Owners of small and middling private pools want the floor clean without a hose, a mains cable or an evening with a brush. They need a cordless pool cleaning robot that one person can drop in, leave alone, lift out and empty in a minute. It lives outdoors, in chlorinated or salted water up to 32 °C and in full sun. It must find its own way about a flat floor and leave a wall unaided. Out of the water it must stop by itself.

The buyer makes plastic pool fittings. Its largest press closes with 500 tonnes. Final assembly is done by hand by seasonal staff, so a wrong connection must be impossible or harmless. It already sells the charger, whose output is fixed; the plug on its lead is open.

| Need | Target or limit |
|---|---|
| Volume | 60,000 a year |
| Size, all included | at most 400 × 370 × 210 mm |
| Mass, dry | at most 4 kg |
| Pool | flat floor to 80 m², water to 3 m deep |
| Running time | 1.8 h on a charge |
| Electrical rating | 11.1 V nominal, 26 W |
| Charger | 12.6 V, 1.8 A |
| Protection | IP68, at 3 m |
| Debris held | at least 1.5 litres |
| Finest grain caught | 0.25 mm |
| Lifting out, full of water | 80 N upward at the grip |
| Fingers | closed, no fast-turning part within reach of IEC 61032 probe 19 (5.6 mm) |
| Factory cost | at most €75 |

## Design

The brief gives me three load cases: 80 N at the grip, 0.3 bar of water at 3 m, and whatever it takes to push the body along the floor. The last one shapes the machine. A body near the size limit shows the water about 0.04 m² of front. With a drag coefficient near 1, 20 m/min (0.33 m/s) costs ½ × 1000 × 0.04 × 0.33² = 2.2 N.

**What pushes it**

Driven wheels are the obvious answer. Ballasted to the full 4 kg, the robot would weigh about 1 kg under water and grip with some 5 N, so they would work. But they need a gear motor, a belt and another sealed shaft, and the robot still needs a pump. At €75 I would rather let the pump do both jobs: draw water up through the floor inlets and a filter, then throw it out behind. The wheels run free.

To leave a wall, the jet must reverse. One pump with a diverter saves a motor, but a valve that works in sandy water can stick, and then the robot stays at the wall. I take two equal pumps, run one at a time and set half a turn apart, so one set of tools makes both.

Each pump has a 38 mm impeller directly on the shaft of a bought 12 V, 25 W brushless motor: 0.04 N m at 4,000 rpm, 0.06 at its driver's limit. That is 0.04 × 419 = 17 W at the shaft. I estimate 78 L/min at 11.1 V, still to be tested. Through 660 mm² of outlet it leaves at 2.0 m/s and pushes with 1.3 × 2.0 = 2.6 N, enough for about 20 m/min. The jet carries under 3 W, so a small, lossy pump will do. No reducer is needed, and the motor's own bearings carry the impeller.

**Staying down, and turning**

The jet leaves 142 mm over the floor, so it tries to tip the robot. Eight stainless plates, 104 × 40 × 3 mm, put 0.79 kg in two pockets of the underside. Two foam floats high in the sides right it as it sinks. I estimate 0.5 kg under water when fully flooded, and 0.2 kg with air still trapped; below 0.18 kg the jet would tip it. That margin is thin; if a weighing under water finds less, the pockets, which are full, must be deepened for more ballast.

I use the tipping to steer. Two side wheels stand amidships and one wheel at each end, the front one 1 mm higher. The rear jet rocks the robot onto the front wheel, whose fork is held straight. At a wall an accelerometer feels the stop and the front jet takes over. The robot rocks back onto the rear castor, which swings to 28° and leads it round an arc of about 151 / tan 28° = 284 mm radius. After a random 1 to 4 s it crosses on a new heading. There is no steering motor.

**Water path and shells**

Two inlets, 20 × 90 mm, have lips 10 mm over the floor and rubber flaps that keep the catch in. A soft brush stands beside each. The filter is a flat 180 µm polyester cloth on a frame at the seam between two shells. A bag would hold more but must be turned out by hand; here the user opens four latches, lifts off the top, takes out the tray and tips the lower shell.

A shell at the full 400 × 370 mm has about 123,000 mm² of plan. At 40 N/mm² of melt pressure that needs some 500 tonnes, all that the press has. At 352 × 328 mm it needs about 390. The shells are 2.8 mm ASA, because ABS chalks in the sun. At 60,000 a year all rigid plastic pieces are injection moulded, which asks for draft, even walls and cored bosses.

Each outlet has a hinged flap that its jet opens and the other pump's suction shuts. The rear flap is shorter and opens only 36°, so its jet passes under the handle. Vanes split each outlet into eight slots, 4.8 mm wide at the sill and 5.3 at most.

**The dry pod**

Motors, battery and board share one sealed PC-ABS pod hung from the upper shell, so no cable crosses a joint. The charger's 12.6 V fixes three cells in series. Two strings of 18650 cells give 11.1 × 5.2 = 58 Wh, against 26 × 1.8 = 47 Wh needed. The pack stands between the motors.

A 3 mm silicone cord in a 2.2 mm groove is squeezed by 27 % at the screws. Twelve screws, about 40 mm apart, hold the cover, and one is off pitch so that it fits one way. Each shaft passes a spring-loaded lip seal. A running motor loses about 6.5 W at 11.1 V. It hangs on an aluminium plate laid with heat paste under the wet roof, a path of about 0.16 W/K, so I expect it 30 to 40 K over the pool, and 50 K on a fresh charge, when it loses 8 W. Its maker must still confirm 82 °C, for water of 32 °C.

The leads end in plugs. The battery has three poles, and the switch has a connector series of its own, so neither can change places with a motor. The two motor plugs are alike and wired alike; exchanged, they would swap the pumps' turns, and the robot would circle on its castor. Two kinds of plug would not cure that, as a motor could still go into the wrong seat. So the leads are short: 70 mm from terminal to plug, while the other motor's header is at least 90 mm away. With the plugs exchanged the cover can't come into its place; with them right it can hang 60 mm down while they are pushed in. Socket and electrodes stand in a trough poured full of resin, so a forgotten cap doesn't flood the pod.

**Assembly and service**

Seals, motors and battery go into the pod body, the board into its cover; the pod is closed and leak-tested before the pumps go on. It rises into the upper shell with floats and side panels already fitted. Then come the outlet housing with its flaps, and the handle. The lower shell takes ballast, brushes, forks and snap-pinned wheels. The filter goes in, and the latches are pinned on last. Every pod screw is reachable once the top is apart.

**Check against the brief**

- Volume: suited by moulded and stamped pieces and bought motors, cells and connectors; press and assembly hours for 60,000 are still to be worked out. The larger shell needs about 390 of the press's 500 tonnes.
- Size: met, 352 × 328 × 167 mm over the handle, and 182 mm high while the front flap is open.
- Mass: met, estimated at 3.2 kg.
- Pool area, and leaving a wall unaided: to be tested. 20 m/min × 0.09 m of inlet × 108 min is 194 m², or 2.4 passes over 80 m², but the course is random and corners may be missed.
- Running time: not shown. It takes 81 % of a new pack, but the charging diode keeps the pack from filling, the robot parks at 10 V, and cells age. The usable charge must be measured; under 47 Wh, cells of higher capacity are needed.
- Rating and charger: met, 11.1 V and 26 W, charged at 12.6 V and 1.8 A; the charger's lead gets an M8 plug.
- IP68 at 3 m: to be tested.
- Debris: met, about 2 litres. The lower shell holds 2.7 round the pod's well, less some 0.6 for wheels, ballast and finger recesses.
- Emptying in a minute: to be timed, with four latches, top and tray to handle.
- Grain: met through the cloth, missed at three 4 mm nose vents and some air vents of about 2 mm. They open above the filter and pass a little unfiltered water, more as the cloth clogs. Before release, every vent must let air through but stop grains over 0.25 mm. Cloth over them won't do: a wet opening of 0.25 mm holds air back up to 4 × 0.072 / 0.00025 = 1,150 Pa, or 117 mm of water, and from the filter to the highest vent is only 104 mm. Still to be worked out is a vent that passes air both ways when it is wet and yet stops the grains. Whether the robot then sheds enough air to stay down, and drains fast enough when it is lifted out, must be tested.
- Lifting: the handle's bar sees about 29 N/mm² even if its legs give no help, and the latches about 20 if the tail pair carries everything. New and cool, ASA yields at about 45 and acetal at 60, but sun, age and sharp corners take some of that. So it isn't shown: the whole path is to be tested hot, and any part that gives made thicker.
- Fingers: met with the shells closed. The outlet slots stay under 5.6 mm, and filter and pod bar the way from the inlets.
- Stopping in air: two electrodes under the pod do it; to be tested.
- Sun and pool water: most of the outside is ASA, but latches, flap pins, wheels and forks are acetal, which weathers less well and suffers from chlorine; the screws and ballast are stainless 316. To be tested over a season; if the acetal cracks, those pieces need another plastic.
- Wrong connections: met. The motors' leads are 20 mm too short to be exchanged. A two-pole plug may go onto a three-pole header of its series, but then the three-pole plug is left over and shows the mistake.
- Cost: not costed; a priced parts list must show €75 or less before release. Jet drive, free wheels, passive steering and repeated pump parts serve it.

The change to the vents, due before release, is not yet in the model: it still has the 4 mm and 2 mm ones.

Some weak spots stay open. The current shunt has no amplifier, so stall sensing is coarse; the board needs one. Some moulds have steep shut-offs that will wear and need exchangeable inserts, a few inside corners are sharp and must be rounded, and the handle fills from one foot, a long way round, which a filling study must clear.

design.py (build123d, millimetres) builds the pieces and their assembly, and ends with product, the parts list, where each made piece names the folder of its shop programs. Its other words: bodies: what moves as one, the first standing still; joins: how the copies of a body hold; joints: a tree, each at 0 in the pose drawn; after: joints that move first; holds_by: the pair that keeps a setting, or hand, or load; stops: copies that meet at the end of a range; rolls: how it runs on the floor; cables: drawn only; order: each copy with the way it comes from, and how far; show: about six seconds of the product at work; comes_out: pulls right out; along: threaded on before the wire is fixed; in_place: wound, tied or threaded where it sits; limbs: a latch, tab or flap that bends as part of its piece; yearly: how many are made in a year; spec: the ratings, loads, sizes and flows of such a product; drives: what moves each axis. Part 1 of 3:

FILE: design.py
"""Cordless pool floor cleaner. Two pumps run in turn; the jet of one pushes it along on free wheels."""
import functools
import math

from build123d import *


# ---- Shells
WALL = 2.8
SEAM = 56  # where the two shells meet
FLOOR = 14  # underside of the lower shell
RIM_A, RIM_B, RIM_N = 176, 164, 2.37  # half length, half width and fullness of the rim
LIP_H, LIP_IN, LIP_GAP = 3, 1.6, 0.25  # the lower shell's lip nests in the upper rim
# Level sections: z, length ahead, length behind, half width, fullness ahead and behind
BOWL = [(FLOOR, 156, 156, 136, RIM_N, RIM_N), (20, 162, 162, 144.5, RIM_N, RIM_N), (29, 167, 167, 151.5, RIM_N, RIM_N),
        (39, 171.5, 171.5, 158, RIM_N, RIM_N), (49, 174.8, 174.8, 162.5, RIM_N, RIM_N), (SEAM, RIM_A, RIM_A, RIM_B, RIM_N, RIM_N)]
DOME = [(40, 177, 177, 165, RIM_N, RIM_N), (SEAM, RIM_A, RIM_A, RIM_B, RIM_N, RIM_N), (64, 175.4, 175.5, 163.5, RIM_N, RIM_N),
        (70, 172.5, 174.5, 162.3, RIM_N, RIM_N), (77, 162.5, 170.5, 157, 2.45, RIM_N), (88, 147, 162, 146, 2.5, 2.4), (100, 129.5, 146, 135, 2.45, 2.45),
        (112, 109.5, 126, 123, 2.15, 2.3), (122, 88, 105, 108, 1.9, 2.15), (131, 62, 79, 80, 1.85, 2.15), (136, 41, 58, 57, 1.85, 2.15)]
# Cross sections of a wing: x, outer side, crest
WING = [(-143.5, 105.5, 72), (-136.5, 114.5, 88), (-122, 127.5, 102), (-95, 144, 115), (-50, 158.5, 128), (10, 162, 137), (70, 154, 133),
        (105, 139, 123), (125, 124, 110), (137, 111, 94), (143, 104, 74)]
WING_BASE, WING_CREST_Y, WING_FLANK, WING_N = 68, 97.5, 22, (1.5, 2.4)  # the outer side's fullness at the crest and at the foot
BONNET_TOP, BONNET_X, BONNET_R, BONNET_CROWN = 143, 9, 261, 337  # summit, and radii along and across
BONNET_Y, BONNET_NOSE, BONNET_CORNER, BONNET_FILLET = 83, -174, -160.5, 14
BONNET_TAIL = 138
NOSE_Z, NOSE_SLOPE, NOSE_BLEND, BONNET_EDGE = 73.5, 12.5, 8, 1.2  # the flat lip at the bonnet's nose
VENT_X, VENT_PITCH, VENT_D = -167, 20, 4
PUMP_HATCH = (184, 92)  # the pumps rise through the bonnet into the outlet housing
SPRUE_PAD = (2, 51, 140.3)  # under the outlet housing

# ---- Side panels and scoops. Their own z is the way that they face, half up and half out; outlines are in their x and y.
BAY_Y, BAY_Z, BAY_R = 111, 77, 14  # back wall, floor and corner of the bay that a panel closes
PANEL_TILT, PANEL_SUNK, PANEL_T, PANEL_GAP, PANEL_LAND = 45, 0.7, 2.2, 0.25, 59
PANEL_BOSSES, PANEL_SEAT, PANEL_PADS = [(-33, -22), (41, -22)], 162, (-120, -80, 85, 120)
BAY_VENT, BAY_VENT_D = (10, 128.3), 2  # x and z of the hole that lets the air out of a bay
FLUTES, FLUTE_DEEP, FLUTE_R = [((-42, 2), (56, 5)), ((-40, -22), (61, -14))], 1.3, 17  # two shallow flutes along a panel, from end to end
BUTTRESS_W, FLOAT_RIBS, FLOAT_RIB_Z = 15, (-12, 20), 174.8
SCOOP_EDGE = {-1: [(-132, -22), (-98, -6.5), (-60, 3), (-57.3, -24), (-56.5, -52), (-97, -40)],
              1: [(127, -25), (97, -4), (63, 9.5), (69, -20), (73, -48.5), (102, -39.5)]}  # corners, and the middles of the arcs between them
SCOOP_MOUTH = {-1: [(-121, -22), (-115, -16), (-101, -10), (-87, -5.5), (-78, -9), (-75, -21), (-78, -34), (-85, -39.5), (-101, -34.5), (-115, -28)],
               1: [(116, -25), (112, -19), (103, -13), (94, -8), (88, -10), (86, -21), (87, -32), (92, -36), (103, -33.5), (112, -29.5)]}
SCOOP_FACE = {-1: (158.5, 0.42), 1: (165, -0.48)}  # height of the face at the mouth's middle, and its slope along x
SCOOP_BOWL = [(-11.5, 0.3), (-10, 0.58), (-6.5, 0.83), (-1, 0.99), (3, 1.04), (7, 1.07)]  # depth, and size against the mouth
SCOOP_R, SCOOP_GAP = 6.5, 0.25
SCOOP_SCREW, SCOOP_SEAT, SCOOP_TAB = {-1: (-50, -24), 1: (61, -22)}, 163, 2

# ---- Outlet housing and flaps
CAB_FOOT = (121, 104, 80, 4.6, 2.7)  # length ahead, length behind, half width, fullness ahead and behind
CAB_ROOF, CAB_BULGE = (47, 49, 64, 6, 7), 2.5  # its front corners swell a little at half height
CAB_TOP, CAB_CROWN, CAB_SKIRT, CAB_GAP = 164.7, 1500, 5.5, 0.05  # the skirt is drawn down onto the bonnet, so that the pumps suck through the filter
CAB_SCREWS, CAB_SEAT = [(x, y) for x in (-64, 64) for y in (-56, 56)], 122
HINGE_X, HINGE_Z, FLAP_SLOPE = 65.5, 158.6, 46
FRAME_Y, CHEEK = 43.5, 3.5
FLAP_L, SEAT_L, FLAP_OPEN = {-1: 52.5, 1: 36.5}, {-1: 53.5, 1: 37.5}, {-1: 70, 1: 36}  # the open rear flap leads its jet under the handle's bar
FLAP_T, FLAP_TOP_Y, FLAP_TAPER, KNUCKLE_R = 2.5, 38.8, 4, 2.7
HEEL_Y, HEEL_W, HEEL_L, HEEL_GUSSET = 22.5, 4.5, 5, 2.2
AIR_VENT_W = 2
FLAP_PIN_D, FLAP_PLAY = 3.2, 0.3
FLAP_NECK, FLAP_NECK_L, FLAP_BARB = 2.6, 5, 3.4  # the pin's split end
OUTLET_X, OUTLET_SILL = 69.8, 133.6  # an outlet lies in line with its duct, so the jet leaves level
OUTLET_SLOTS, OUTLET_SLOT_W, OUTLET_PITCH, VANE_DEEP = 8, 4.8, 7.4, 6  # its vanes keep out a child's finger (5.6, IEC 61032 probe 19)

# ---- Handle
HANDLE_X, HANDLE_TOP_X = (86, 122), (95.5, 120.5)  # front and back, at the feet and on top
HANDLE_Z, HANDLE_FOOT, HANDLE_Y, HANDLE_R, HANDLE_DROOP = 167, 100, 89, 42, 7
HANDLE_LEG, HANDLE_BAR, HANDLE_GAP_R, HANDLE_EDGE = 14, 9.5, 29, 4.5
HANDLE_SCREWS = [(106, -83.5), (106, 83.5)]

# ---- Latches
LATCH_X, LATCH_W, LATCH_PIN_Z, LATCH_PIN_IN, LATCH_R = (-132.5, 139), 23, 66.5, 1.15, 3.1
LATCH_LOW, LATCH_T, LATCH_OPEN, HOOK_FLEX = 42, 1.6, 95, 10
CATCH_Z, CATCH_IN, LATCH_BARB = 44.5, (0.9, 3.4), 0.8  # the rib that a latch snaps under
LUG_W, LATCH_FLAT, LATCH_PIN_D, LATCH_PIN_L = 3.2, 42, 2, 30
LATCH_EYE, LATCH_SLIT = 1.92, 1  # the slit knuckle springs onto its pin, and keeps an open latch up
GRIP_W, GRIP_DEEP = 34, 11.5  # the finger recess under a latch

# ---- Wheels
WHEEL_R, AXLE_D, AXLE_PLAY, AXLE_HEAD, AXLE_HEAD_H = 22.5, 6, 0.3, 13, 3
PIN_SWELL = 0.2  # a wheel's bore keeps its play when the PA6 pin has soaked up water
SIDE_WHEEL_Y, SIDE_WHEEL_W, END_WHEEL_X, END_WHEEL_W, END_HUB = 144.8, 9, 151, 7, 10.6
SIDE_WELL_X, SIDE_WELL_Y, SIDE_WELL_Z = 32, 137.5, 49.5
BRACKET_Y, BRACKET_T, BRACKET_R, BRACKET_LOW = 153.5, 3.8, 16, 11.5
END_WELL_X, END_WELL_Y, END_WELL_Z = 123, 25.5, 39
FORK_Y, FORK_T, FORK_R = 14.3, 3, 14
TRAIL, STEM_D, STEM_TOP, CROWN, CROWN_Z = 12, 8, 70, 8.5, 48.5
STEER, SKEW = 20, 8  # the rear fork swings as a castor, from a stop that keeps it off its dead centre by four times its play
STOP_PEG_Y, FAR_PEG_Y = 12, 8
ROCK = 1  # the front wheel stands this much higher: the jet rocks the robot onto its leading wheel, and only that one steers
SIDE_GRIP, END_GRIP, PIN_TIP_D, PIN_TIP_L, PIN_BARB = 19.4, 28.9, 5.2, 3.8, 6.2  # a grip runs from a pin's head to its barb
WASHER_T = 0.8  # on a fork's stem

# ---- Underside. The ballast sinks the air in the pod, under the roof and in the wells, and the floats right it: under water it weighs 0.2 to 0.5 kg
WELL_R, WELL_WALL = 66.7, 2.8  # the pod shows through the middle of the lower shell
WELL_NOTCH = (3, 1)
KEY_R, KEY_W, KEY_TOP = 54, 14, 21  # if the top is put on the wrong way round, a foot of the pod lands on this tongue
INLET_X, INLET, INLET_LIP, INLET_TOP = 96, (20, 90), 10, 30
INLET_FLAP, INLET_FLAP_T, INLET_PEG_X, INLET_PEG_PITCH, PEG_D = (35, 97), 1.5, 113.5, 36, 3.2
BRUSH_X, BRUSH_SCREW_Y, BRUSH_BACK, BRISTLES, BRISTLE_PITCH = 76, 60, (12, 132, 2.4), 21, 5
BRISTLE_D, BRISTLE_Z = 0.8, -0.3  # the floor bends the tips; of 50 Shore A, all of them bear only about 0.3 N
DRAIN, DRAIN_FLAP, DRAIN_STUD_X, DRAIN_PITCH = (82, 90), (40, 32, 1), 15.5, 9
DRAIN_SLOT, DRAIN_SLOT_X, DRAIN_MESH = (24, 6.5), 78, (31, 32)
BALLAST, BALLAST_PLATES, BALLAST_Y, BALLAST_SCREW_X, BALLAST_Z = (104, 40, 3), 4, 105, 34, 26.6
FLOOR_RIB = (120, 75)  # length, and distance from the middle

# ---- Filter
FILTER_IN, FILTER_BAND, FILTER_T, FILTER_RIM, FILTER_TOP, FILTER_HUB = 3.4, 10, 2.2, 60.4, 60, (66.2, 72)
MESH_T, MESH_LAP, SPOKES = 0.5, 3, (30, 90, 150)
FILTER_EYE, FILTER_SLOT = 13.8, 1.4  # one eye is a slot, for the scatter of the frame's shrinkage
GASKET, GASKET_T = (131, 144), 6  # bore and outside of the foam ring between pod and hub

# ---- Power pod
POD_R, POD_WALL, POD_LOW, POD_SPLIT, POD_TOP = 65.3, 3, 23, 66.5, 114
POD_LIP_R, POD_LIP_H = 63.6, 2  # the cover's lip centres it in the body
FLANGE_R, FLANGE_T, EAR_R, EAR_H, GUSSET_T = 72.8, 4.3, 76.5, 11.5, 1.8
EAR_ANGLES = [15 + 30 * k + 3 * (k == 3) for k in range(12)]  # one ear is off pitch: the cover fits one way
FEET, FOOT_R, FOOT_L, FOOT_Z = 3, 57, 20, 11.5  # the top stands on them when it is set down, clear of switch and cap
RING_BORE, RING_CORD, GROOVE_W, GROOVE_DEEP = 133, 3, 4, 2.2  # a ring of 50 Shore A; midway between two screws it stays squeezed by 23%, and by 19% after creep
POD_POSTS, POD_POST_Z = [(x, y) for x in (-18, 18) for y in (-55, 55)], 128.5
MOTOR_AT, MOTOR_Z, MOTOR_D, MOTOR_L = (40, 9), 109, 36, 50  # the rear pump; the front one is the same, turned half round
MOTOR_PILOT, MOTOR_PILOT_H, MOTOR_HOLES, SHAFT_D, SHAFT_FLAT = 13, 4.5, 12.5, 4, 3.5  # face of a 36 mm motor: 2 x M3, 25 apart
PLATE_X, PLATE_R, PLATE_CORNER, PLATE_T, PLATE_HOLES, PLATE_TURN = 20, 59.5, 3, 2, 25, 110  # a motor's plate lies flat under the pod's wet roof, and cools it
SEAL_D, SEAL_W = 10, 4
CLIP_D, CLIP_GROOVE, CLIP_T = 7, 3.2, 0.6  # DIN 6799 3.2
HUB_PLAY, NUT_WASHER = 0.1, (7, 3.2, 0.5)  # nut and washer seat on the shaft's step, and clamp neither hub nor clip
IMPELLER_Z, IMPELLER_R, HUB_L, BLADE_Z, BLADES = 123, 19, 10, (9, 18), 5
BLADE = [(7, 0), (13, -43), (IMPELLER_R - 1, -76)]  # radius and angle; a blade meets the tangent at 38 degrees in the eye, and at 21 at its tip
PUMP_Z, PUMP_FLOOR, PUMP_ROOF, PUMP_WALL, EYE_D = 128.2, 131, 150.4, 2.2, 28
VOLUTE_AT, VOLUTE_R, TONGUE, DUCT_X, DUCT_HALF = (-2, -4.5), 28.5, (20, 11), 29, 28.6
PUMP_SCREWS, PUMP_EARS = [(-36, 0), (3, 32), (8, -40)], 4.4
CELL_D, PACK_L, PACK_Z, PAD, PAD_T = 18.6, 69, 52.5, (30, 60), 4  # six 18650 cells in their sleeves
CRADLE_WALL, CRADLE_SIDE, CRADLE_EAR_Y, CRADLE_EAR_T, CRADLE_TOP = 2, 66, 44, 2.2, 103
BOARD, BOARD_Z, BOARD_SCREWS = (104, 56, 1.6), 34, [(x, y) for x in (-15, 15) for y in (-23, 23)]
# x, y, series and poles. The pack's thermistor lies between its plus and minus, so no two-pole header can take both.
# The switch has a shrouded series of its own: its lead and a motor's can't change places
SOCKETS = {"battery": (27.3, -21, "VH", 3), "switch": (38.2, -21, "Micro-Fit", 2), "rear motor": (47.1, -21, "VH", 2), "front motor": (-47.1, 21, "VH", 2),
           "charge": (-25.5, 21, "XH", 2), "water": (-35.6, 21, "XH", 3)}
SERIES = {"VH": (3.96, 0.55, 16.5), "XH": (2.5, 0.525, 9.8), "Micro-Fit": (3, 0, 17.6)}  # pitch, pins from the header's middle, height with the plug in
SHROUD, SHROUD_CELL, SHROUD_FLOOR = (7.15, 6.8, 9.9), 2.5, 3.6  # Molex Micro-Fit 3.0 header 43045-0212, as sold
SHROUD_PEGS, SHROUD_HOLE = [(j * 3, -2.44) for j in (-1, 1)], 1.02  # its pegs let it into the board one way only
SWITCH_AT, PORT_AT, TETHER_AT, SWITCH_HOLE, PORT_HOLE = (0, -47), (0, 44), (0, 20), 12.2, 10.2
COLLAR_D, COLLAR_H, COLLAR_BEAD = 18, 6, 0.15
ELECTRODES, ELECTRODE_D, ELECTRODE_L, ELECTRODE_HEAD = [(j * 18, PORT_AT[1]) for j in (-1, 1)], 3, 15, (5.4, 1.5)
ELECTRODE_GROOVES, ELECTRODE_GROOVE_D = [(2, 3), (5, 6)], 2.5  # the cover's plastic shrinks into them
ELECTRODE_BOSS = (7, 5)
POT, POT_WALL, POT_H, RESIN_H = (51, 21), 1.8, 10.5, 9.2  # socket and electrodes stand in one trough, which is poured full of resin

# ---- Sealed charging socket, M8 A-coded to IEC 61076-2-104, as sold; no barrel plug of another supply fits it
PORT_SPOTS, PORT_PIN = [(-1.47, 0.85), (1.47, 0.85), (0, -1.7)], 1  # contacts: plus, minus and a spare
PORT_MATE, PORT_CORE, PORT_DEEP, PORT_KEYWAY = 8, 5.4, 7, 0.9  # the plug's thread, the insert, and the room for the plug
PORT_FLANGE, PORT_FLANGE_H, PORT_NECK, PORT_LEN, PORT_CUP = 13, 3, 10, 12, 3  # behind the neck stand the solder cups
PORT_NUT, PORT_NUT_H, PORT_PANEL = 12, 2.5, 2  # the nut is drawn behind a panel this thick
PORT_RING, PORT_RING_FITTED = 1, 0.8  # the rubber ring under the flange is squeezed by a fifth

# ---- Thread-forming screws: shank, head, head height. A pilot is 0.8 d, a boss a little over 2 d
SCREW_S, SCREW_M, SCREW_L = (2.9, 5.5, 2.4), (3.5, 6.6, 2.9), (4.2, 8, 3.5)
PILOT_S, PILOT_M, PILOT_L = 2.3, 2.8, 3.3
BOSS_S, BOSS_M, BOSS_L = 6.2, 7.2, 8.6
CLEAR_S, CLEAR_M, CLEAR_L = 3.2, 3.9, 4.6
LEAD_IN = 0.4

# ---- Heights that follow from these
WELL_ROOF = SEAM - WALL
FORK_SEAT = WELL_ROOF - ROCK
POD_ROOF = POD_TOP - POD_WALL
SEAL_Z = MOTOR_Z + MOTOR_PILOT_H + 0.5
SHAFT_STEP = IMPELLER_Z + HUB_L + HUB_PLAY
PORT_Z = POD_LOW - PORT_RING_FITTED
POD_FLOOR = POD_LOW + POD_WALL
BOARD_TOP = BOARD_Z + BOARD[2]
PIVOT_X = END_WHEEL_X - TRAIL
FLAP_HUB = FRAME_Y - CHEEK - FLAP_PLAY
FLOAT_X = (PANEL_BOSSES[0][0] + PANEL_BOSSES[1][0]) / 2
ENDS = SIDES = (-1, 1)  # nose and tail, left and right
UP, OUTWARD = Rot(180, 0, 0), Rot(-90, 0, 0)  # a screw that is driven from below, and z along +y
ON_FLOOR, HANGING = (Align.CENTER, Align.CENTER, Align.MIN), (Align.CENTER, Align.CENTER, Align.MAX)


# ======== Drafted features
def post(d, z0, z1, draft=0.7):
    """A round boss or core pin: d across at z1, growing toward its root at z0."""
    root = d / 2 + abs(z1 - z0) * math.tan(math.radians(draft))
    return Solid.make_cone(root, d / 2, abs(z1 - z0), Plane((0, 0, z0), x_dir=(1, 0, 0), z_dir=(0, 0, z1 - z0)))


def pilot(d, z0, z1):
    """A cored hole from its mouth at z0 to z1, d across at half its depth, with a lead-in."""
    lean, inward = abs(z1 - z0) / 2 * math.tan(math.radians(0.55)), math.copysign(LEAD_IN, z1 - z0)
    return turned([(0, z0), (d / 2 + lean + LEAD_IN, z0), (d / 2 + lean, z0 + inward), (d / 2 - lean, z1), (0, z1)])


def slab(length, width, z0, z1, r=0.0, draft=0.8):
    """A rib, pad or pocket: length x width at z1, growing toward its root at z0."""
    with BuildPart() as body:
        with BuildSketch(Plane.XY.offset(z1)):
            RectangleRounded(length, width, r) if r else Rectangle(length, width)
        extrude(amount=z0 - z1, taper=-draft)
    return body.part


def across(points, half, draft=0.0):
    """A side profile (x, z) drawn out to +-half; its flanks lean in toward the top by draft."""
    with BuildPart() as body:
        with BuildSketch(Plane.XZ):
            Polygon(*points, align=None)
        extrude(amount=half + 3 * bool(draft), both=True)
        if draft:
            z0, z1 = min(z for _, z in points) - 1, max(z for _, z in points) + 1
            lean = (z1 - z0) * math.tan(math.radians(draft)) / 2
            with BuildSketch(Plane.YZ):
                Polygon((-half - lean, z0), (half + lean, z0), (half - lean, z1), (-half + lean, z1), align=None)
            extrude(amount=250, both=True, mode=Mode.INTERSECT)
    return body.part


def turned(points):
    """A solid of revolution about z through (radius, z) points; a third number rounds that corner."""
    with BuildPart() as body:
        with BuildSketch(Plane.XZ) as section:
            Polygon(*[p[:2] for p in points], align=None)
            for r, z, radius in [p for p in points if len(p) == 3]:
                fillet(section.vertices().sort_by_distance((r, z, 0))[0], radius)
        revolve(axis=Axis.Z)
    return body.part


def barb(neck, overall, z, length):
    """The head of a split pin, from z down. It stands out only along y, the way that the legs spring."""
    with BuildPart() as head:
        for level, wide, thick in ((z, overall, neck), (z - 0.5, overall, neck), (z - length, neck - 0.1, neck - 0.3)):
            with BuildSketch(Plane.XY.offset(level)):
                SlotOverall(wide, thick, rotation=90)
        loft(ruled=True)
    return head.part


def end_place(end):
    """What is drawn for the tail (end 1) stands turned half round at the nose (end -1)."""
    return Rot(0, 0, 90 - 90 * end)


def both_ends(place=Location()):
    return [end_place(end) * place for end in ENDS]


def fork_places():
    return [end_place(end) * Location((PIVOT_X, 0, ROCK * (end < 0)), SKEW * (end > 0)) for end in ENDS]


def latch_places():
    """On the rim at the four corners, x pointing out."""
    places = []
    for x in LATCH_X:
        share = abs(x / RIM_A) ** RIM_N
        y = RIM_B * (1 - share) ** (1 / RIM_N)
        places += [Location((x, j * y, 0), math.degrees(math.atan2(j * (1 - share) / y, share / x))) for j in SIDES]
    return places


def panel_place(side):
    """Where a panel's own frame lies: side -1 is the left, 1 the right."""
    return Rot(-side * PANEL_TILT, 0, 0)


def pump_places():
    return both_ends(Pos(*MOTOR_AT))


def ear_places():
    return [Rot(0, 0, angle) * Pos(EAR_R, 0) for angle in EAR_ANGLES]


# ======== Sculpted bodies. Each takes a depth: 0 is the skin, WALL the room inside it.
def evenly(rows, count):
    """Rows at even steps, on curves that pass through the given ones and don't overshoot."""
    steps = [math.hypot(b[0] - a[0], max(abs(v - u) for u, v in zip(a[1:], b[1:]))) for a, b in zip(rows, rows[1:])]
    rates = [[(v - u) / h for u, v in zip(a, b)] for a, b, h in zip(rows, rows[1:], steps)]
    slopes = [rates[0], *([2 * p * q / (p + q) if p * q > 0 else 0 for p, q in zip(a, b)] for a, b in zip(rates, rates[1:])), rates[-1]]
    out = []
    for i in range(count):
        s, k = i * sum(steps) / (count - 1), 0
        while k < len(steps) - 1 and s > steps[k]:
            s, k = s - steps[k], k + 1
        t, h = s / steps[k], steps[k]
        out.append([(1 + 2 * t) * (1 - t) ** 2 * a + t * (1 - t) ** 2 * h * p + t * t * (3 - 2 * t) * b + t * t * (t - 1) * h * q
                    for a, b, p, q in zip(rows[k], rows[k + 1], slopes[k], slopes[k + 1])])
    return out


def faired(rows):
    """Each row drawn a little toward its neighbours, so that the skin shows no ripple."""
    return [rows[0], *([(a + 2 * b + c) / 4 for a, b, c in zip(*three)] for three in zip(rows, rows[1:], rows[2:])), rows[-1]]


def oval(z, ahead, behind, half, n_ahead, n_behind, count=32):
    """Points round a level section, from the tail; a fullness of 2 is an ellipse."""
    points = []
    for k in range(count):
        c, s = math.cos(2 * math.pi * k / count), math.sin(2 * math.pi * k / count)
        a, n = (behind, n_behind) if c > 0 else (ahead, n_ahead)
        r = (abs(c) ** n + abs(s) ** n) ** (-1 / n)
        points.append(Vector(a * r * c, half * r * s, z))
    return points


def closed(points):
    return Wire([Edge.make_spline(points, periodic=True, parameters=list(range(len(points) + 1)))])


def sunk(grid, depth, round_about=True):
    """A net of points, moved in along its normals."""
    out, m = [], len(grid[0])
    for i, row in enumerate(grid):
        low, high = grid[max(i - 1, 0)], grid[min(i + 1, len(grid) - 1)]
        along = [row[(j + 1) % m] - row[j - 1] if round_about else row[min(j + 1, m - 1)] - row[max(j - 1, 0)] for j in range(m)]
        out.append([p - t.cross(b - a).normalized() * depth for p, t, a, b in zip(row, along, low, high)])
    return out


def levelled(grid, z0, z1):
    grid[0], grid[-1] = [Vector(p.X, p.Y, z0) for p in grid[0]], [Vector(p.X, p.Y, z1) for p in grid[-1]]
    return Solid.make_loft([closed(row) for row in grid])


def rim(inset, z):
    """The rim's outline, set in."""
    return Face(closed(oval(z, RIM_A - inset, RIM_A - inset, RIM_B - inset, RIM_N, RIM_N)))


@functools.cache
def bowl(depth):
    return levelled(sunk([oval(*row) for row in faired(evenly(BOWL, 22))], depth), FLOOR + depth, SEAM)


@functools.cache
def dome(depth):
    body = levelled(sunk([oval(*row) for row in faired(evenly(DOME, 32))], depth), DOME[0][0], DOME[-1][0] - depth)
    return body.split(Plane.XY.offset(SEAM - depth))


@functools.cache
def wing(depth):
    """The wing on the -y side."""
    flank = [(WING_FLANK * math.cos(a), math.sin(a)) for a in map(math.radians, (0, 18, 36, 55, 73))]
    face = [(q, (1 - q ** WING_N[0]) ** (1 / WING_N[1])) for q in (0, 0.13, 0.3, 0.48, 0.66, 0.81, 0.92, 0.98, 1)]
    grid = [[Vector(x, -WING_CREST_Y + y, WING_BASE + (crest - WING_BASE) * rise) for y, rise in flank + [(-q * (outer - WING_CREST_Y), s) for q, s in face]]
            for x, outer, crest in evenly(WING, 22)]
    pace = [0]
    for a, b in zip(grid[5], grid[5][1:]):
        pace.append(pace[-1] + (b - a).length)
    grid, wires = sunk(grid, depth, round_about=False)[bool(depth > 1.2):22 - bool(depth > 1.2)], []
    for i, row in enumerate(grid):
        if i in (0, len(grid) - 1):
            row = [Vector(row[5].X, p.Y, p.Z) for p in row]
        row[0], row[-1] = (Vector(p.X, p.Y, WING_BASE - depth) for p in (row[0], row[-1]))
        wires.append(Wire([Edge.make_spline(row, parameters=pace), Edge.make_line(row[-1], row[0])]))
    return Solid.make_loft(wires)


def bonnet_z(x, y):
    reach = BONNET_CROWN - BONNET_R + math.sqrt(BONNET_R ** 2 - (x - BONNET_X) ** 2)
    return BONNET_TOP - BONNET_CROWN + math.sqrt(reach ** 2 - y ** 2)


@functools.cache
def under_bonnet(depth):
    """All that lies under the bonnet's doubly curved face."""
    r, axis_z = BONNET_R - depth, BONNET_TOP - BONNET_CROWN
    centre, half = Vector(BONNET_X, BONNET_TOP - BONNET_R), 50
    ends = [centre + Vector(r * math.sin(math.radians(a)), r * math.cos(math.radians(a))) for a in (-half, 0, half)]
    with BuildPart() as body:
        with BuildSketch(Plane.XZ):
            with BuildLine():
                ThreePointArc(*ends)
                Polyline(ends[2], (ends[2].X, axis_z + 50), (ends[0].X, axis_z + 50), ends[0])
            make_face()
        revolve(axis=Axis((0, 0, axis_z), (1, 0, 0)), revolution_arc=100)
    return body.part.rotate(Axis((0, 0, axis_z), (1, 0, 0)), -50)


@functools.cache
def bonnet(depth):
    lip = Plane((BONNET_NOSE, 0, NOSE_Z), x_dir=(0, 1, 0), z_dir=Vector(0, 0, 1).rotate(Axis.Y, -NOSE_SLOPE)).offset(-depth)
    with BuildPart() as top:
        add(under_bonnet(depth))
        with Locations(lip):
            Box(200, 90, 30, align=(Align.CENTER, Align.CENTER, Align.MAX))
    with BuildPart() as body:
        with BuildSketch(Plane.XY.offset(SEAM + 6)) as plan:
            with BuildLine():
                ThreePointArc((BONNET_CORNER, BONNET_Y), (BONNET_NOSE, 0), (BONNET_CORNER, -BONNET_Y))
                Polyline((BONNET_CORNER, -BONNET_Y), (BONNET_TAIL, -BONNET_Y), (BONNET_TAIL, BONNET_Y), (BONNET_CORNER, BONNET_Y))
            make_face()
            fillet(plan.vertices(), BONNET_FILLET)
            if depth:
                offset(amount=-depth)
        extrude(amount=BONNET_TOP - SEAM, taper=0.7)
        add(top.part, mode=Mode.INTERSECT)
        if not depth:  # the lip blends into the slope, and the edge is rounded
            fillet([e for e in body.edges() if e.bounding_box().size.Y > 2 * BONNET_Y - BONNET_FILLET and e.center().Z > NOSE_Z + 1], NOSE_BLEND)
            flanks = [e for face in body.faces() if abs(face.normal_at().Z) < 0.1 for e in face.edges()]
            fillet([e for e in flanks if flanks.count(e) == 1 and e.center().Z > SEAM + 8], BONNET_EDGE)
    return body.part


@functools.cache
def bay(grow):
    """The bay behind the -y side panel; its wall has draft and its floor drains."""
    y, z = -BAY_Y + grow, BAY_Z - grow
    with BuildPart() as body:
        with BuildSketch(Plane.YZ) as section:
            Polygon((y, z), (y + 2, z + 120), (y - 120, z + 120), (y - 120, z - 1), align=None)
            fillet(section.vertices().sort_by_distance((y, z, 0))[0], BAY_R + grow)
        extrude(amount=200, both=True)
    return body.part


def flap_point(down, out):
    """x and z of a point by the rear flap's hinge: down its slope, and out from its seat."""
    c, s = math.cos(math.radians(FLAP_SLOPE)), math.sin(math.radians(FLAP_SLOPE))
    return HINGE_X + down * c + out * s, HINGE_Z - down * s + out * c


# ======== Upper shell
def buttress(grow):
    """A sloping seat in the left bay, for a screw of the panel."""
    rise = (PANEL_SEAT - grow) / math.sin(math.radians(PANEL_TILT))
    low, back = BAY_Z - 8, -BAY_Y + 8
    wedge = across([(low - rise, low), (back, low), (back, back + rise)], BUTTRESS_W / 2 - grow, 1)
    return wedge.rotate(Axis.Z, 90)


@functools.cache
def upper_form(depth):
    """The upper shell as a solid, with every pocket that is sunk into it from outside."""
    with BuildPart() as body:
        add(dome(depth))
        add([wing(depth), wing(depth).mirror(Plane.XZ)])
        add(bonnet(depth))
        bays = bay(depth) - [Pos(x, 0) * buttress(depth) for x, _ in PANEL_BOSSES]
        add([bays, bays.mirror(Plane.XZ)], mode=Mode.SUBTRACT)
        back = LATCH_PIN_IN + LATCH_R + 0.25 + depth
        with Locations(*[place * Pos(10 - back, 0) for place in latch_places()]):
            add(slab(20, LATCH_W + 1.2 + 2 * depth, 95, LATCH_PIN_Z - LATCH_R - 0.9 - depth), mode=Mode.SUBTRACT)
        with Locations(*[place * Pos(2.2 - depth, 0) for place in latch_places()]):  # a flat each side lets the latch pin in
            add(slab(10, LATCH_FLAT + 2 * depth, 95, LATCH_PIN_Z - 1.3 - depth), mode=Mode.SUBTRACT)
        with Locations(*[(sum(HANDLE_X) / 2, j * (HANDLE_Y - HANDLE_LEG / 2)) for j in (-1, 1)]):  # sockets for the handle's feet
            add(slab(HANDLE_X[1] - HANDLE_X[0] + 0.5 + 2 * depth, HANDLE_LEG + 1 + 2 * depth, 135, HANDLE_FOOT - depth, 0.8 + depth, 2), mode=Mode.SUBTRACT)
        with Locations(*CAB_SCREWS):  # cups that take the outlet housing's bosses
            add(post(BOSS_M + 0.5 + 1.7 * depth, BONNET_TOP + 2, CAB_SEAT - depth, 1), mode=Mode.SUBTRACT)
        with Locations(*POD_POSTS):  # cups for the heads of the pod's screws
            add(post(SCREW_M[1] + 1.2 + 1.7 * depth, BONNET_TOP + 2, POD_POST_Z + WALL - depth, 1), mode=Mode.SUBTRACT)
    return body.part


def make_upper_shell(drilled=True):
    with BuildPart() as shell:
        add(upper_form(0))
        lug = slab(5.2, LUG_W - 0.3, SEAM + 1, LATCH_PIN_Z + 2.9, draft=0.6)
        lug = lug.fillet(2.4, [lug.edges().group_by(Axis.Z)[-1].sort_by(Axis.X)[-1]])
        with Locations(*[place * Pos(-LATCH_PIN_IN, j * (LATCH_W + LUG_W + 0.5) / 2) for place in latch_places() for j in (-1, 1)]):
            add(lug)
        add(upper_form(WALL), mode=Mode.SUBTRACT)
        loft([rim(LIP_IN - LIP_GAP - 0.07, SEAM - 1), rim(LIP_IN - LIP_GAP, FILTER_RIM + LIP_GAP)], mode=Mode.SUBTRACT)  # room for the lip and the filter's flange
        with Locations(*[(VENT_X, k * VENT_PITCH) for k in (-1, 0, 1)]):
            add(post(VENT_D - 0.2, NOSE_Z + 5, NOSE_Z - 8), mode=Mode.SUBTRACT)
        add(slab(*PUMP_HATCH, BONNET_TOP + 2, 108, 14), mode=Mode.SUBTRACT)
        add(Pos(SPRUE_PAD[:2]) * post(7, SPRUE_PAD[2] - 2.5, SPRUE_PAD[2], 5))
        for places, z, d in ((CAB_SCREWS, CAB_SEAT, CLEAR_M), (POD_POSTS, POD_POST_Z + WALL, CLEAR_M), (HANDLE_SCREWS, HANDLE_FOOT, CLEAR_L)):
            with Locations(*[(x, y, z + 1) for x, y in places]):
                Cylinder(d / 2, WALL + 2, align=HANGING, mode=Mode.SUBTRACT)
        with Locations(*panel_slots()):  # slots, as the panels' screws slant through the seats
            add(slab(CLEAR_M, 5.2, 8, -8, 1.2), mode=Mode.SUBTRACT)
        if drilled:
            with Locations(*[place * Pos(-LATCH_PIN_IN, 0, LATCH_PIN_Z) for place in latch_places()]):
                Cylinder(LATCH_PIN_D / 2, LATCH_PIN_L + 1, rotation=(90, 0, 0), mode=Mode.SUBTRACT)
            with Locations(*[(BAY_VENT[0], j * (BAY_Y - 2), BAY_VENT[1]) for j in SIDES]):
                Cylinder(BAY_VENT_D / 2, 5, rotation=(90, 0, 0), mode=Mode.SUBTRACT)
    return shell.part


def panel_slots():
    return [(panel_place(side) * Pos(x, -side * y, PANEL_SEAT - WALL / 2)).position for side in (-1, 1) for x, y in PANEL_BOSSES]


# ======== Side panels, scoops and floats
def panel_layer(depth):
    """What lies under the left panel's face, in the panel's own frame."""
    return panel_place(-1).inverse() * wing(PANEL_SUNK + depth)


def panel_bay():
    return panel_place(-1).inverse() * bay(-PANEL_GAP)


def scoop_window(end, inset):
    a, ab, b, bc, c, ca = SCOOP_EDGE[end]
    with BuildSketch() as outline:
        with BuildLine():
            ThreePointArc(a, ab, b)
            ThreePointArc(b, bc, c)
            ThreePointArc(c, ca, a)
        make_face()
        fillet(outline.vertices(), SCOOP_R)
    edge = outline.face().outer_wire()
    return Solid.make_loft([Pos(0, 0, z) * edge.offset_2d(grow - inset) for z, grow in ((135, 0.5), (185, -0.4))], ruled=True)


def scoop_bowl(end, grow):
    mouth = [Vector(p) for p in SCOOP_MOUTH[end][::end]]
    middle, (height, slope) = sum(mouth, Vector()) / len(mouth), SCOOP_FACE[end]
    grid = [[middle + (p - middle) * size + Vector(0, 0, height + level + slope * size * (p - middle).X) for p in mouth] for level, size in SCOOP_BOWL]
    grid = sunk(grid, -grow)
    for k, lift in ((0, -grow * math.hypot(1, slope)), (-1, 0)):
        grid[k] = [Vector(p.X, p.Y, height + SCOOP_BOWL[k][0] + lift + slope * (p - middle).X) for p in grid[k]]
    return Solid.make_loft([closed(row) for row in grid])


def scoop_foot(end, z0, z1, width=11):
    """The block round a scoop's screw, which reaches in under the window's edge."""
    x, y = SCOOP_SCREW[end]
    return Pos(x + end * 2.4, y) * slab(15.8, width, z0, z1, 1.5)


def flutes(grow):
    """Two round troughs that follow the panel's face and run out at both ends; grown by the wall, they are its swellings inside."""
    skin, troughs = panel_layer(0).faces().sort_by(SortBy.AREA)[-1], []
    for start, end in FLUTES:
        circles = []
        for s in (k / 4 for k in range(-5, 6)):
            at = (Vector(start) + Vector(end)) / 2 + (Vector(end) - Vector(start)) * s / 2
            point = max((p for p, _ in skin.find_intersection_points(Axis(at, (0, 0, 1)))), key=lambda p: p.Z)
            normal = skin.normal_at(point)
            centre = point + Vector(0, normal.Y, normal.Z).normalized() * (FLUTE_R - FLUTE_DEEP * (1 - s * s))
            circles.append(Wire.make_circle(FLUTE_R + grow, Plane(centre, x_dir=(0, 0, 1), z_dir=(1, 0, 0))))
        troughs.append(Solid.make_loft(circles))
    return troughs


def make_side_panel():
    with BuildPart() as panel:
        add(panel_layer(0))
        add(panel_bay(), mode=Mode.INTERSECT)
        pads = [Pos(x, 0) * slab(3, 160, 190, 130, draft=0.6) for x in PANEL_PADS]  # under its edge, they seat its long ends on the bay
        add([panel_layer(0.8) & (panel_place(-1).inverse() * bay(0)) & pad for pad in pads])
        room = panel_layer(PANEL_T) - flutes(PANEL_T)
        for places, seat, boss, hole in ((PANEL_BOSSES, PANEL_SEAT, BOSS_M, PILOT_M), (SCOOP_SCREW.values(), SCOOP_SEAT, BOSS_S, PILOT_S)):
            room -= [Pos(p) * (post(boss, seat + 18, seat) - pilot(hole, seat, seat + 19)) for p in places]
        room -= [Pos(x, -24) * slab(1.2, 16, FLOAT_RIB_Z + 10, FLOAT_RIB_Z) for x in FLOAT_RIBS]  # they press on the float
        add(room, mode=Mode.SUBTRACT)
        add([scoop_window(end, 0) for end in ENDS], mode=Mode.SUBTRACT)
        add(flutes(0), mode=Mode.SUBTRACT)
        split(bisect_by=Plane.XZ.offset(PANEL_LAND), keep=Keep.BOTTOM)  # a land for the gate on the lower edge
    return panel.part


def make_scoop(end):
    with BuildPart() as scoop:
        add(panel_layer(0))
        add(scoop_window(end, SCOOP_GAP), mode=Mode.INTERSECT)
        add(panel_layer(PANEL_T) - scoop_bowl(end, 2) - scoop_foot(end, SCOOP_SEAT + 20, SCOOP_SEAT - SCOOP_TAB, 11.4), mode=Mode.SUBTRACT)
        add(scoop_bowl(end, 0), mode=Mode.SUBTRACT)
        add(scoop_foot(end, SCOOP_SEAT - SCOOP_TAB, SCOOP_SEAT))
        with Locations((*SCOOP_SCREW[end], SCOOP_SEAT)):
            Cylinder(CLEAR_S / 2, 6, mode=Mode.SUBTRACT)
    return scoop.part


def mirrored(piece):
    with BuildPart() as other:
        add(piece)
        mirror(about=Plane.XZ, mode=Mode.REPLACE)
    return other.part


@functools.cache
def make_left_panel():
    return make_side_panel()


def make_right_panel():
    return mirrored(make_left_panel())


@functools.cache
def make_left_front_scoop():
    return make_scoop(-1)


@functools.cache
def make_left_rear_scoop():
    return make_scoop(1)


def make_right_front_scoop():
    return mirrored(make_left_front_scoop())


def make_right_rear_scoop():
    return mirrored(make_left_rear_scoop())


def make_float():  # closed-cell foam between the buttresses of a bay; z runs along the robot
    length = PANEL_BOSSES[1][0] - PANEL_BOSSES[0][0] - BUTTRESS_W - 1.5
    with BuildPart() as block:
        with BuildSketch() as section:
            with BuildLine():
                Polyline((-0.7, 48), (0, 0), (45.5, -0.3))
                ThreePointArc((45.5, -0.3), (31, 29.5), (-0.7, 48))
            make_face()
            fillet(section.vertices().sort_by_distance((0, 0, 0))[1:], 3)
            fillet(section.vertices().sort_by_distance((0, 0, 0))[0], BAY_R)
        extrude(amount=length / 2, both=True, taper=1)
    return block.part


# ======== Outlet housing and flaps
def flap_recess(end, grow):
    """The recess that a flap lies in: back wall, shelf under the knuckles, seat and sill, and a notch with the stop for each heel."""
    back, shelf = HINGE_X - 3.1 - grow, HINGE_Z - KNUCKLE_R - 0.3 - grow
    foot = flap_point(SEAT_L[end] + 0.3 * grow, -0.03 - grow)
    brow = foot[0] - (shelf - foot[1]) / math.tan(math.radians(FLAP_SLOPE))
    rise = math.radians(FLAP_SLOPE - FLAP_OPEN[end])  # of the open flap's heel, whose gusset lies on the notch's edge
    stop = HINGE_Z + HEEL_L * math.sin(rise) - (HEEL_L * math.cos(rise) - 3.15) * math.tan(rise + math.atan(HEEL_GUSSET / HEEL_L)) - 0.03
    with BuildPart() as body:
        add(across([(back - 0.3, CAB_TOP + 5), (back, shelf), (brow, shelf), foot, (foot[0] + 30, foot[1] - 8), (foot[0] + 30, CAB_TOP + 5)], FRAME_Y - CHEEK + grow + 0.3, -0.7))
        with Locations(*[(HINGE_X - 4, j * HEEL_Y) for j in (-1, 1)]):
            add(slab(4.4 + 2 * grow, HEEL_W + 1 + 2 * grow, CAB_TOP + 4, stop - grow))
    return body.part


@functools.cache
def cab_form(depth):
    ahead, behind, half, n0, n1 = CAB_FOOT
    base = oval(SEAM + 40, ahead + 0.5 - depth, behind + 0.7 - depth, half + 0.8 - depth, n0, n1, 48)
    waist = [Vector(p.X, p.Y, bonnet_z(q.X, q.Y) + CAB_SKIRT - 0.45 * depth)
             for p, q in zip(oval(0, ahead - depth, behind - depth, half - depth, n0, n1, 48), oval(0, *CAB_FOOT, 48))]
    roof = oval(CAB_TOP + 1.3, CAB_ROOF[0] - 1.7 * depth, CAB_ROOF[1] - 1.7 * depth, CAB_ROOF[2] - 1.15 * depth, *CAB_ROOF[3:], 48)
    middle = [(p + q) / 2 for p, q in zip(waist, roof)]
    middle = [p + Vector(p.X, p.Y).normalized() * CAB_BULGE * (k in range(12, 36)) * math.sin(k * math.pi / 12) ** 4 for k, p in enumerate(middle)]
    skirt, sides = (Shell.make_loft([closed(row) for row in rows]) for rows in ((base, waist), (waist, middle, roof)))
    with BuildPart() as body:
        add(Solid(Shell([Face(closed(base)), *skirt.faces(), *sides.faces(), Face(closed(roof))])))
        for end in ENDS:  # the flaps' frames stand proud at the top and run out at the foot
            toe, brow = flap_point(SEAT_L[end] + (11 if end < 0 else 2), (4.6 if end < 0 else 3) - depth), flap_point(-1, 3.9 - depth)
            frame = [(30, SEAM + 45), (toe[0] + 0.5, SEAM + 45), toe, brow, (brow[0] - 4, brow[1] + 5), (30, brow[1] + 5)]
            add(end_place(end) * across(frame, FRAME_Y + 0.3 - depth, 0.7))
        with Locations((0, 0, CAB_TOP - CAB_CROWN)):
            Sphere(CAB_CROWN - depth, rotation=(0, 90, 90), mode=Mode.INTERSECT)
        add([end_place(end) * flap_recess(end, depth) for end in ENDS], mode=Mode.SUBTRACT)
    return body.part


def air_vents():
    """Behind each heel a window lets the air out from under the roof."""
    return [place * slab(5, AIR_VENT_W, HINGE_Z - 8, HINGE_Z + 1.6, draft=3) for j in SIDES for place in both_ends(Pos(HINGE_X - 8.5, j * HEEL_Y))]


def outlet_vanes(less=0.0):
    """The block behind each seat that the outlet's slots leave standing as vanes."""
    slope, top, low = math.radians(FLAP_SLOPE), OUTLET_X + 0.6 + less, OUTLET_SILL + 0.4 + less
    deep = (VANE_DEEP - less) / math.cos(slope)
    z, x = HINGE_Z - (top - HINGE_X) * math.tan(slope), HINGE_X + (HINGE_Z - low) / math.tan(slope)
    profile = [(top, z - 1), (top + 0.2, z - deep - 0.2), (x - deep / math.tan(slope), low), (x - 1, low)]
    return [place * across(profile, ((OUTLET_SLOTS - 1) * OUTLET_PITCH - OUTLET_SLOT_W) / 2 - 0.4 - less, -0.7) for place in both_ends()]


def make_outlet_housing():
    with BuildPart() as cab:
        add(cab_form(0))
        bosses = [Pos(place) * (post(BOSS_M, CAB_SEAT + 32, CAB_SEAT) - pilot(PILOT_M - 0.1, CAB_SEAT, CAB_SEAT + 33)) for place in CAB_SCREWS]
        add(cab_form(WALL) - bosses - outlet_vanes(), mode=Mode.SUBTRACT)
        add(under_bonnet(-CAB_GAP) - [Pos(place) * post(BOSS_M + 3, CAB_SEAT + 20, CAB_SEAT - 1) for place in CAB_SCREWS], mode=Mode.SUBTRACT)
        for end in ENDS:
            with Locations(end_place(end) * Pos(OUTLET_X + 12, 0)):
                with GridLocations(0, OUTLET_PITCH, 1, OUTLET_SLOTS):
                    add(slab(24, OUTLET_SLOT_W, HINGE_Z, OUTLET_SILL, draft=0.55), mode=Mode.SUBTRACT)
        add(air_vents(), mode=Mode.SUBTRACT)
        with Locations(*[(end * HINGE_X, j * (FRAME_Y - CHEEK / 2), HINGE_Z) for end in ENDS for j in (-1, 1)]):
            Cylinder((FLAP_PIN_D + FLAP_PLAY) / 2, CHEEK + 2, rotation=(90, 0, 0), mode=Mode.SUBTRACT)
    return cab.part


def make_flap(end):
    """x runs down the slope from the hinge, and the underside lies on z = 0."""
    length, catch = FLAP_L[end], FLAP_HUB - FLAP_NECK_L
    tip = FLAP_TOP_Y - length * math.tan(math.radians(FLAP_TAPER))
    with BuildPart() as flap:
        with BuildSketch() as outline:
            Polygon((-1.5, -FLAP_TOP_Y), (length, -tip), (length, tip), (-1.5, FLAP_TOP_Y), align=None)
            fillet(outline.vertices().group_by(Axis.X)[-1], 3.5)
        extrude(amount=FLAP_T)
        fillet([e for e in flap.edges().group_by(Axis.Z)[-1] if e.center().X > 0], 1.2)
        with Locations(*[(0, j * HEEL_Y) for j in SIDES]):  # heels: the open stop, each with a gusset under it
            add(across([(-HEEL_L, FLAP_T), (-HEEL_L, 0), (0, -HEEL_GUSSET), (3, 0), (3, FLAP_T)], HEEL_W / 2))
        for j in SIDES:
            with Locations((0, j * (FLAP_HUB - 4.5), 0)):
                Cylinder(KNUCKLE_R, 9, rotation=(90, 0, 0))
            with Locations((0, j * FLAP_HUB, 0)):
                Cylinder(FLAP_NECK / 2 + 0.1, 2 * FLAP_NECK_L, rotation=(90, 0, 0), mode=Mode.SUBTRACT)
            with Locations((0, j * (catch - 2.5), 0)):  # the pin's barb opens in a groove on the underside
                Box(2 * KNUCKLE_R + 1, 5, KNUCKLE_R + 1, align=HANGING, mode=Mode.SUBTRACT)
            with Locations((0, j * (catch - 1.4), 0)):
                Cylinder(FLAP_BARB / 2 + 0.05, 2.8, rotation=(90, 0, 0), mode=Mode.SUBTRACT)
    return flap.part


def make_front_flap():
    return make_flap(-1)


def make_rear_flap():
    return make_flap(1)


def make_flap_pin():
    journal = FRAME_Y - FLAP_HUB
    grip = journal + FLAP_NECK_L + 0.2
    with BuildPart() as pin:
        Cylinder(FLAP_PIN_D / 2, journal, align=HANGING)
        chamfer(pin.edges().sort_by(Axis.Z)[-1], 0.3)
        Cylinder(FLAP_NECK / 2, grip, align=HANGING)
        add(barb(FLAP_NECK, FLAP_BARB, -grip, 2))
        with Locations((0, 0, 4 - grip)):
            Box(2 * FLAP_PIN_D, 1, 8, align=HANGING, mode=Mode.SUBTRACT)
    return pin.part


# ======== Handle: a channel that is open toward the inside of its arch
def arch(half, top, radius):
    """An arch across the robot whose crown droops toward the tail."""
    droop = math.tan(math.radians(HANDLE_DROOP))
    with BuildPart() as body:
        with BuildSketch(Plane.YZ.offset(HANDLE_TOP_X[0] - 20)) as section:
            Polygon((-half - 1, HANDLE_FOOT - 30), (half + 1, HANDLE_FOOT - 30), (half - 2.3, top + 20 * droop), (2.3 - half, top + 20 * droop), align=None)
            fillet(section.vertices().group_by(Axis.Y)[-1], radius)
        extrude(amount=70, dir=Vector(1, 0, -droop).normalized())
    return body.part


def handle_form(depth):
    low, top = HANDLE_FOOT - bool(depth), HANDLE_Z + 1
    with BuildPart() as body:
        add(arch(HANDLE_Y - depth, HANDLE_Z - depth, HANDLE_R - depth))
        add(across([(HANDLE_X[0] + depth, low), (HANDLE_X[1] - depth, low), (HANDLE_TOP_X[1] - depth, top), (HANDLE_TOP_X[0] + depth, top)], 100), mode=Mode.INTERSECT)
        fillet([e for e in body.edges() if e.center().Z > low + 1 and e.bounding_box().size.X < 10], HANDLE_EDGE - depth)
    return body.part


def handle_gap(more=0.0):
    return arch(HANDLE_Y - HANDLE_LEG + more, HANDLE_Z - HANDLE_BAR + more, HANDLE_GAP_R + more)

def make_handle():
    with BuildPart() as handle:
        add(handle_form(0))
        with BuildPart(mode=Mode.SUBTRACT):  # the channel, with its ribs and screw bosses
            add(handle_form(WALL))
            with Locations((sum(HANDLE_X) / 2, 0)):
                with GridLocations(0, 24, 1, 5):
                    add(slab(40, 1.5, HANDLE_Z, HANDLE_FOOT + 45, draft=0.6), mode=Mode.SUBTRACT)
            with Locations(*HANDLE_SCREWS):
                add(post(BOSS_L, HANDLE_Z, HANDLE_FOOT, 0.55) - pilot(PILOT_L - 0.1, HANDLE_FOOT, HANDLE_FOOT + 38), mode=Mode.SUBTRACT)
        add(handle_gap(), mode=Mode.SUBTRACT)
    return handle.part


# ======== Latch: x points out and y up from the pin, z runs along it
def latch_profile(less):
    """Knuckle, arm and hook with its barb, set in all round by less."""
    r, arm = LATCH_R - less, LATCH_R - LATCH_T + less
    low, hook = LATCH_LOW - LATCH_PIN_Z + less, CATCH_Z - LATCH_PIN_Z - 0.05 - less
    behind, waist = LATCH_PIN_IN - CATCH_IN[1] - 0.05 - less, -math.sqrt(r ** 2 - arm ** 2)
    with BuildSketch(mode=Mode.PRIVATE) as profile:
        with BuildLine():
            Polyline((0, r), (r - 1.2, r), (r, r - 1.2), (r, low + 2 - 0.6 * less), (r - 1.6 + 0.6 * less, low), (less - 6.5, low), (less - 6.5, hook - 0.5 + 0.3 * less),
                     (behind - 1.6 + 1.3 * less, hook + LATCH_BARB), (behind - 1.1 + 0.5 * less, hook + LATCH_BARB), (behind + 0.5 * less, hook), (arm, hook), (arm, waist))
            ThreePointArc((arm, waist), (-r, 0), (0, r))
        make_face()
    return profile.sketch


def make_latch():
    with BuildPart() as latch:
        for j in (-1, 1):  # drafted both ways from the middle
            for z, less in ((0, 0), (j * LATCH_W / 2, 0.12)):
                with BuildSketch(Plane.XY.offset(z)):
                    add(latch_profile(less))
            loft(ruled=True)
        add([post(LATCH_EYE, j * (LATCH_W / 2 + 1), 0, 0.55) for j in (-1, 1)], mode=Mode.SUBTRACT)
        add([Pos(-LATCH_R, 0) * slab(2 * LATCH_R, LATCH_SLIT, j * (LATCH_W / 2 + 1), 0, draft=0.55) for j in (-1, 1)], mode=Mode.SUBTRACT)
    return latch.part


# ======== Lower shell
def end_well(grow):
    roof, back, nose = WELL_ROOF + grow, END_WELL_X - grow, END_WHEEL_X + 18
    return across([(back - 0.8, 0), (RIM_A + 8, 0), (RIM_A + 8, END_WELL_Z + grow), (nose + 0.55 * grow, END_WELL_Z + grow), (nose - 9 + 0.55 * grow, roof), (back, roof)],
                  END_WELL_Y + grow, 1)


def finger_recess(grow):
    with BuildPart() as body:
        for z, deep, wide in ((FLOOR - 4, GRIP_DEEP + 9, GRIP_W + 1.5), (WELL_ROOF + grow, GRIP_DEEP, GRIP_W)):
            with BuildSketch(Plane.XY.offset(z)):
                with Locations((20 - deep, 0)):
                    RectangleRounded(40 + 2 * grow, wide + 2 * grow, 7 + grow)
        loft()
    return body.part


def lower_pockets(grow):
    """All that is sunk into the lower shell from below; grown by a wall, they are what stands up inside."""
    thin, through = 0.8 * grow, 0 if grow else 1
    with BuildPart() as pockets:
        with Locations(*fork_places()):
            add(post(STEM_D + AXLE_PLAY + 2 * thin, FORK_SEAT - 3, STEM_TOP - 0.3 + through, 0.55))
        with Locations(*both_ends()):
            add(end_well(grow))
            add(Pos(0, SIDE_WELL_Y + 20) * slab(2 * (SIDE_WELL_X + grow), 40 + 2 * grow, 0, SIDE_WELL_Z + grow, 1 + grow))
            add(Pos(INLET_X, 0) * slab(INLET[0] + 2 * thin, INLET[1] + 2 * thin, 0, INLET_TOP + through, 3 + thin, 1))
            add(Pos(0, BALLAST_Y) * slab(BALLAST[0] + 1 + 2 * grow, BALLAST[1] + 1 + 2 * grow, 0, BALLAST_Z + grow, 4 + grow, 1))
            for j in (-1, 1):
                add(Pos(j * BALLAST_SCREW_X, BALLAST_Y) * pilot(PILOT_L + 1.9 * grow, BALLAST_Z, BALLAST_Z + 11 + thin))
                add(Pos(BRUSH_X, j * BRUSH_SCREW_Y) * pilot(PILOT_M + 2 * thin, FLOOR, FLOOR + 11 + thin))
        with Locations(*latch_places()):
            add(finger_recess(grow))
    return pockets.part


def stop_pegs():
    """Two pegs hold the front fork straight; at the rear one of them stands off, and the fork swings between them."""
    x, (front, rear) = -CROWN - 1.95, fork_places()
    return [front * Pos(x, -STOP_PEG_Y), front * Pos(x, STOP_PEG_Y), rear * Pos(x, -STOP_PEG_Y), rear * Rot(0, 0, STEER) * Pos(x, FAR_PEG_Y)]


def peg(grip):
    """A peg for a rubber flap; its barb is low enough to strip from the mould."""
    r = PEG_D / 2
    return turned([(0, 0), (r, 0), (r, grip), (r + 0.22, grip + 0.1), (r + 0.22, grip + 0.7), (1, grip + 3), (0, grip + 3)])


def make_lower_shell():
    with BuildPart() as shell:
        add(bowl(0))
        extrude(rim(LIP_IN, SEAM), LIP_H, dir=(0, 0, 1))
        with Locations(*both_ends(Pos(INLET_X, 0))):  # lips bring the inlets near the floor
            add(slab(INLET[0] + 5, INLET[1] + 5, FLOOR + 1, INLET_LIP, 5.5, 2))
        with BuildPart(mode=Mode.SUBTRACT):
            add(bowl(WALL))
            extrude(bowl(WALL).faces().sort_by(Axis.Z)[-1], LIP_H + 1, dir=(0, 0, 1))
            add(lower_pockets(WALL), mode=Mode.SUBTRACT)
        with Locations(*fork_places()):  # bushes for the forks' stems
            add(post(STEM_D + 4.9, SEAM - 2, STEM_TOP - 0.3))
        add(lower_pockets(0), mode=Mode.SUBTRACT)
        add(Pos(PIVOT_X, 0, FORK_SEAT) * make_ring(STEM_D + 4.9, STEM_D + 2 * AXLE_PLAY + 0.2, ROCK + 0.5))  # the castor's lower seat
        with BuildSketch(Plane.XY.offset(FLOOR)):  # the pod's well and its key
            Circle(WELL_R - 0.3)
            with Locations((-KEY_R, 0)):
                RectangleRounded(30, KEY_W, 3, align=(Align.MAX, Align.CENTER), mode=Mode.SUBTRACT)
        extrude(amount=WALL, mode=Mode.SUBTRACT)
        add(turned([(WELL_R, FLOOR + 2), (WELL_R + WELL_WALL, FLOOR + 2), (WELL_R + WELL_WALL - 0.4, SEAM), (WELL_R + 0.4, SEAM)]))
        add(Pos(-(KEY_R + WELL_R) / 2 - 1, 0) * slab(WELL_R - KEY_R, 1.6, FLOOR + 2, KEY_TOP))
        with BuildPart(mode=Mode.PRIVATE) as bracket:
            with BuildSketch(Plane.XZ.offset(-BRACKET_Y + BRACKET_T / 2)):
                with BuildLine():
                    waist = BRACKET_LOW + BRACKET_R - 0.5
                    Polyline((-BRACKET_R, waist), (-BRACKET_R - 0.5, SIDE_WELL_Z + 1), (BRACKET_R + 0.5, SIDE_WELL_Z + 1), (BRACKET_R, waist))
                    ThreePointArc((BRACKET_R, waist), (0, BRACKET_LOW), (-BRACKET_R, waist))
                make_face()
            extrude(amount=5, both=True)
            add(Pos(0, BRACKET_Y - BRACKET_T / 2) * slab(50, BRACKET_T - 0.45, SIDE_WELL_Z + 2, 0, draft=0.55), mode=Mode.INTERSECT)
        with Locations(*both_ends()):
            add(bracket.part)
            add(Pos(0, BRACKET_Y, WHEEL_R) * OUTWARD * pin_hole(SIDE_GRIP), mode=Mode.SUBTRACT)
        with Locations(*latch_places()):
            add(Pos(-sum(CATCH_IN) / 2, 0) * slab(CATCH_IN[1] - CATCH_IN[0], LATCH_W - 2, WELL_ROOF + 1, CATCH_Z, draft=0.6))
            add(across([(-GRIP_DEEP - 1, WELL_ROOF + 1), (-GRIP_DEEP - 7.5, 22), (-GRIP_DEEP - 6.4, 22), (-GRIP_DEEP + 2.5, WELL_ROOF + 1)], 0.9, -0.6))
        with PolarLocations(WELL_R + 1, 4):  # notches let the air out from under the filter
            add(slab(8, WELL_NOTCH[0], SEAM + 1, SEAM - WELL_NOTCH[1]), mode=Mode.SUBTRACT)
        with Locations(*stop_pegs()):
            add(post(3.6, WELL_ROOF + 1, CROWN_Z - 0.5))
        with Locations(*both_ends()):
            for k in (-1, 0, 1):  # posts and pegs for the inlet flaps, drain slots and floor ribs
                add(Pos(INLET_PEG_X - 1.6, k * INLET_PEG_PITCH) * slab(9.2, 2.2, FLOOR + 2, INLET_TOP - 0.4))
                add(Pos(INLET_PEG_X, k * INLET_PEG_PITCH) * post(4, FLOOR + 2, INLET_TOP))
                add(Pos(INLET_PEG_X, k * INLET_PEG_PITCH, INLET_TOP) * peg(INLET_FLAP_T))
                add(Pos(DRAIN_SLOT_X, DRAIN[1] + k * DRAIN_PITCH) * slab(*DRAIN_SLOT, FLOOR - 1, FLOOR + WALL + 1, 2), mode=Mode.SUBTRACT)
            for j in (-1, 1):
                add(Pos(DRAIN[0] + DRAIN_STUD_X, DRAIN[1] + j * DRAIN_PITCH) * post(3, FLOOR - 1, FLOOR + WALL + 1), mode=Mode.SUBTRACT)
            add(Pos(0, FLOOR_RIB[1]) * slab(FLOOR_RIB[0], 1.5, FLOOR + 2, FLOOR + 8))
    return shell.part


# ======== Wheels, forks and pins: a wheel's axis is its z, and it is cored from the hidden side
def make_wheel(width, hub_in, hub_out, cone):
    half, bore = width / 2, (AXLE_D + PIN_SWELL + AXLE_PLAY) / 2
    face = [(cone, half), (cone - 4, hub_out)] if cone else [(7, half), (6.8, hub_out)]
    back = [(bore + 2.6, hub_out - 2.8), (cone - 5.6, hub_out - 2.8), (cone - 1.6, half - 2.8)] if cone else [(bore + 2.7, half - 2.8)]
    with BuildPart() as wheel:
        add(turned([(bore, 0), (bore + 0.12, LEAD_IN - hub_in), (bore + 0.5, -hub_in), (bore + 2.4, -hub_in), *back, (WHEEL_R - 3.3, half - 2.8, 1), (WHEEL_R - 3.1, -half),
                    (WHEEL_R - 0.15, -half, 2.2), (WHEEL_R, 0), (WHEEL_R - 0.15, half, 2.8), *face, (bore + 0.5, hub_out), (bore + 0.12, hub_out - LEAD_IN)]))
        hollow = turned([(bore + 1.5, -half), (WHEEL_R - 2, -half), (WHEEL_R - 2, half - 2), *[(r + 0.3, z + 0.8) for r, z in back[::-1]], (bore + 1.5, back[0][1] + 0.8)])
        with PolarLocations(0, 6):  # ribs
            add(Pos(WHEEL_R / 2, 0) * slab(WHEEL_R, 1.4, hub_out, 0.8 - half, draft=0.6) & hollow)
    return wheel.part


def make_side_wheel():
    return make_wheel(SIDE_WHEEL_W, SIDE_WHEEL_Y - SIDE_WELL_Y - 0.1, SIDE_WHEEL_W / 2 + 0.15, 0)


def make_end_wheel():
    return make_wheel(END_WHEEL_W, END_HUB, END_HUB, 13.5)
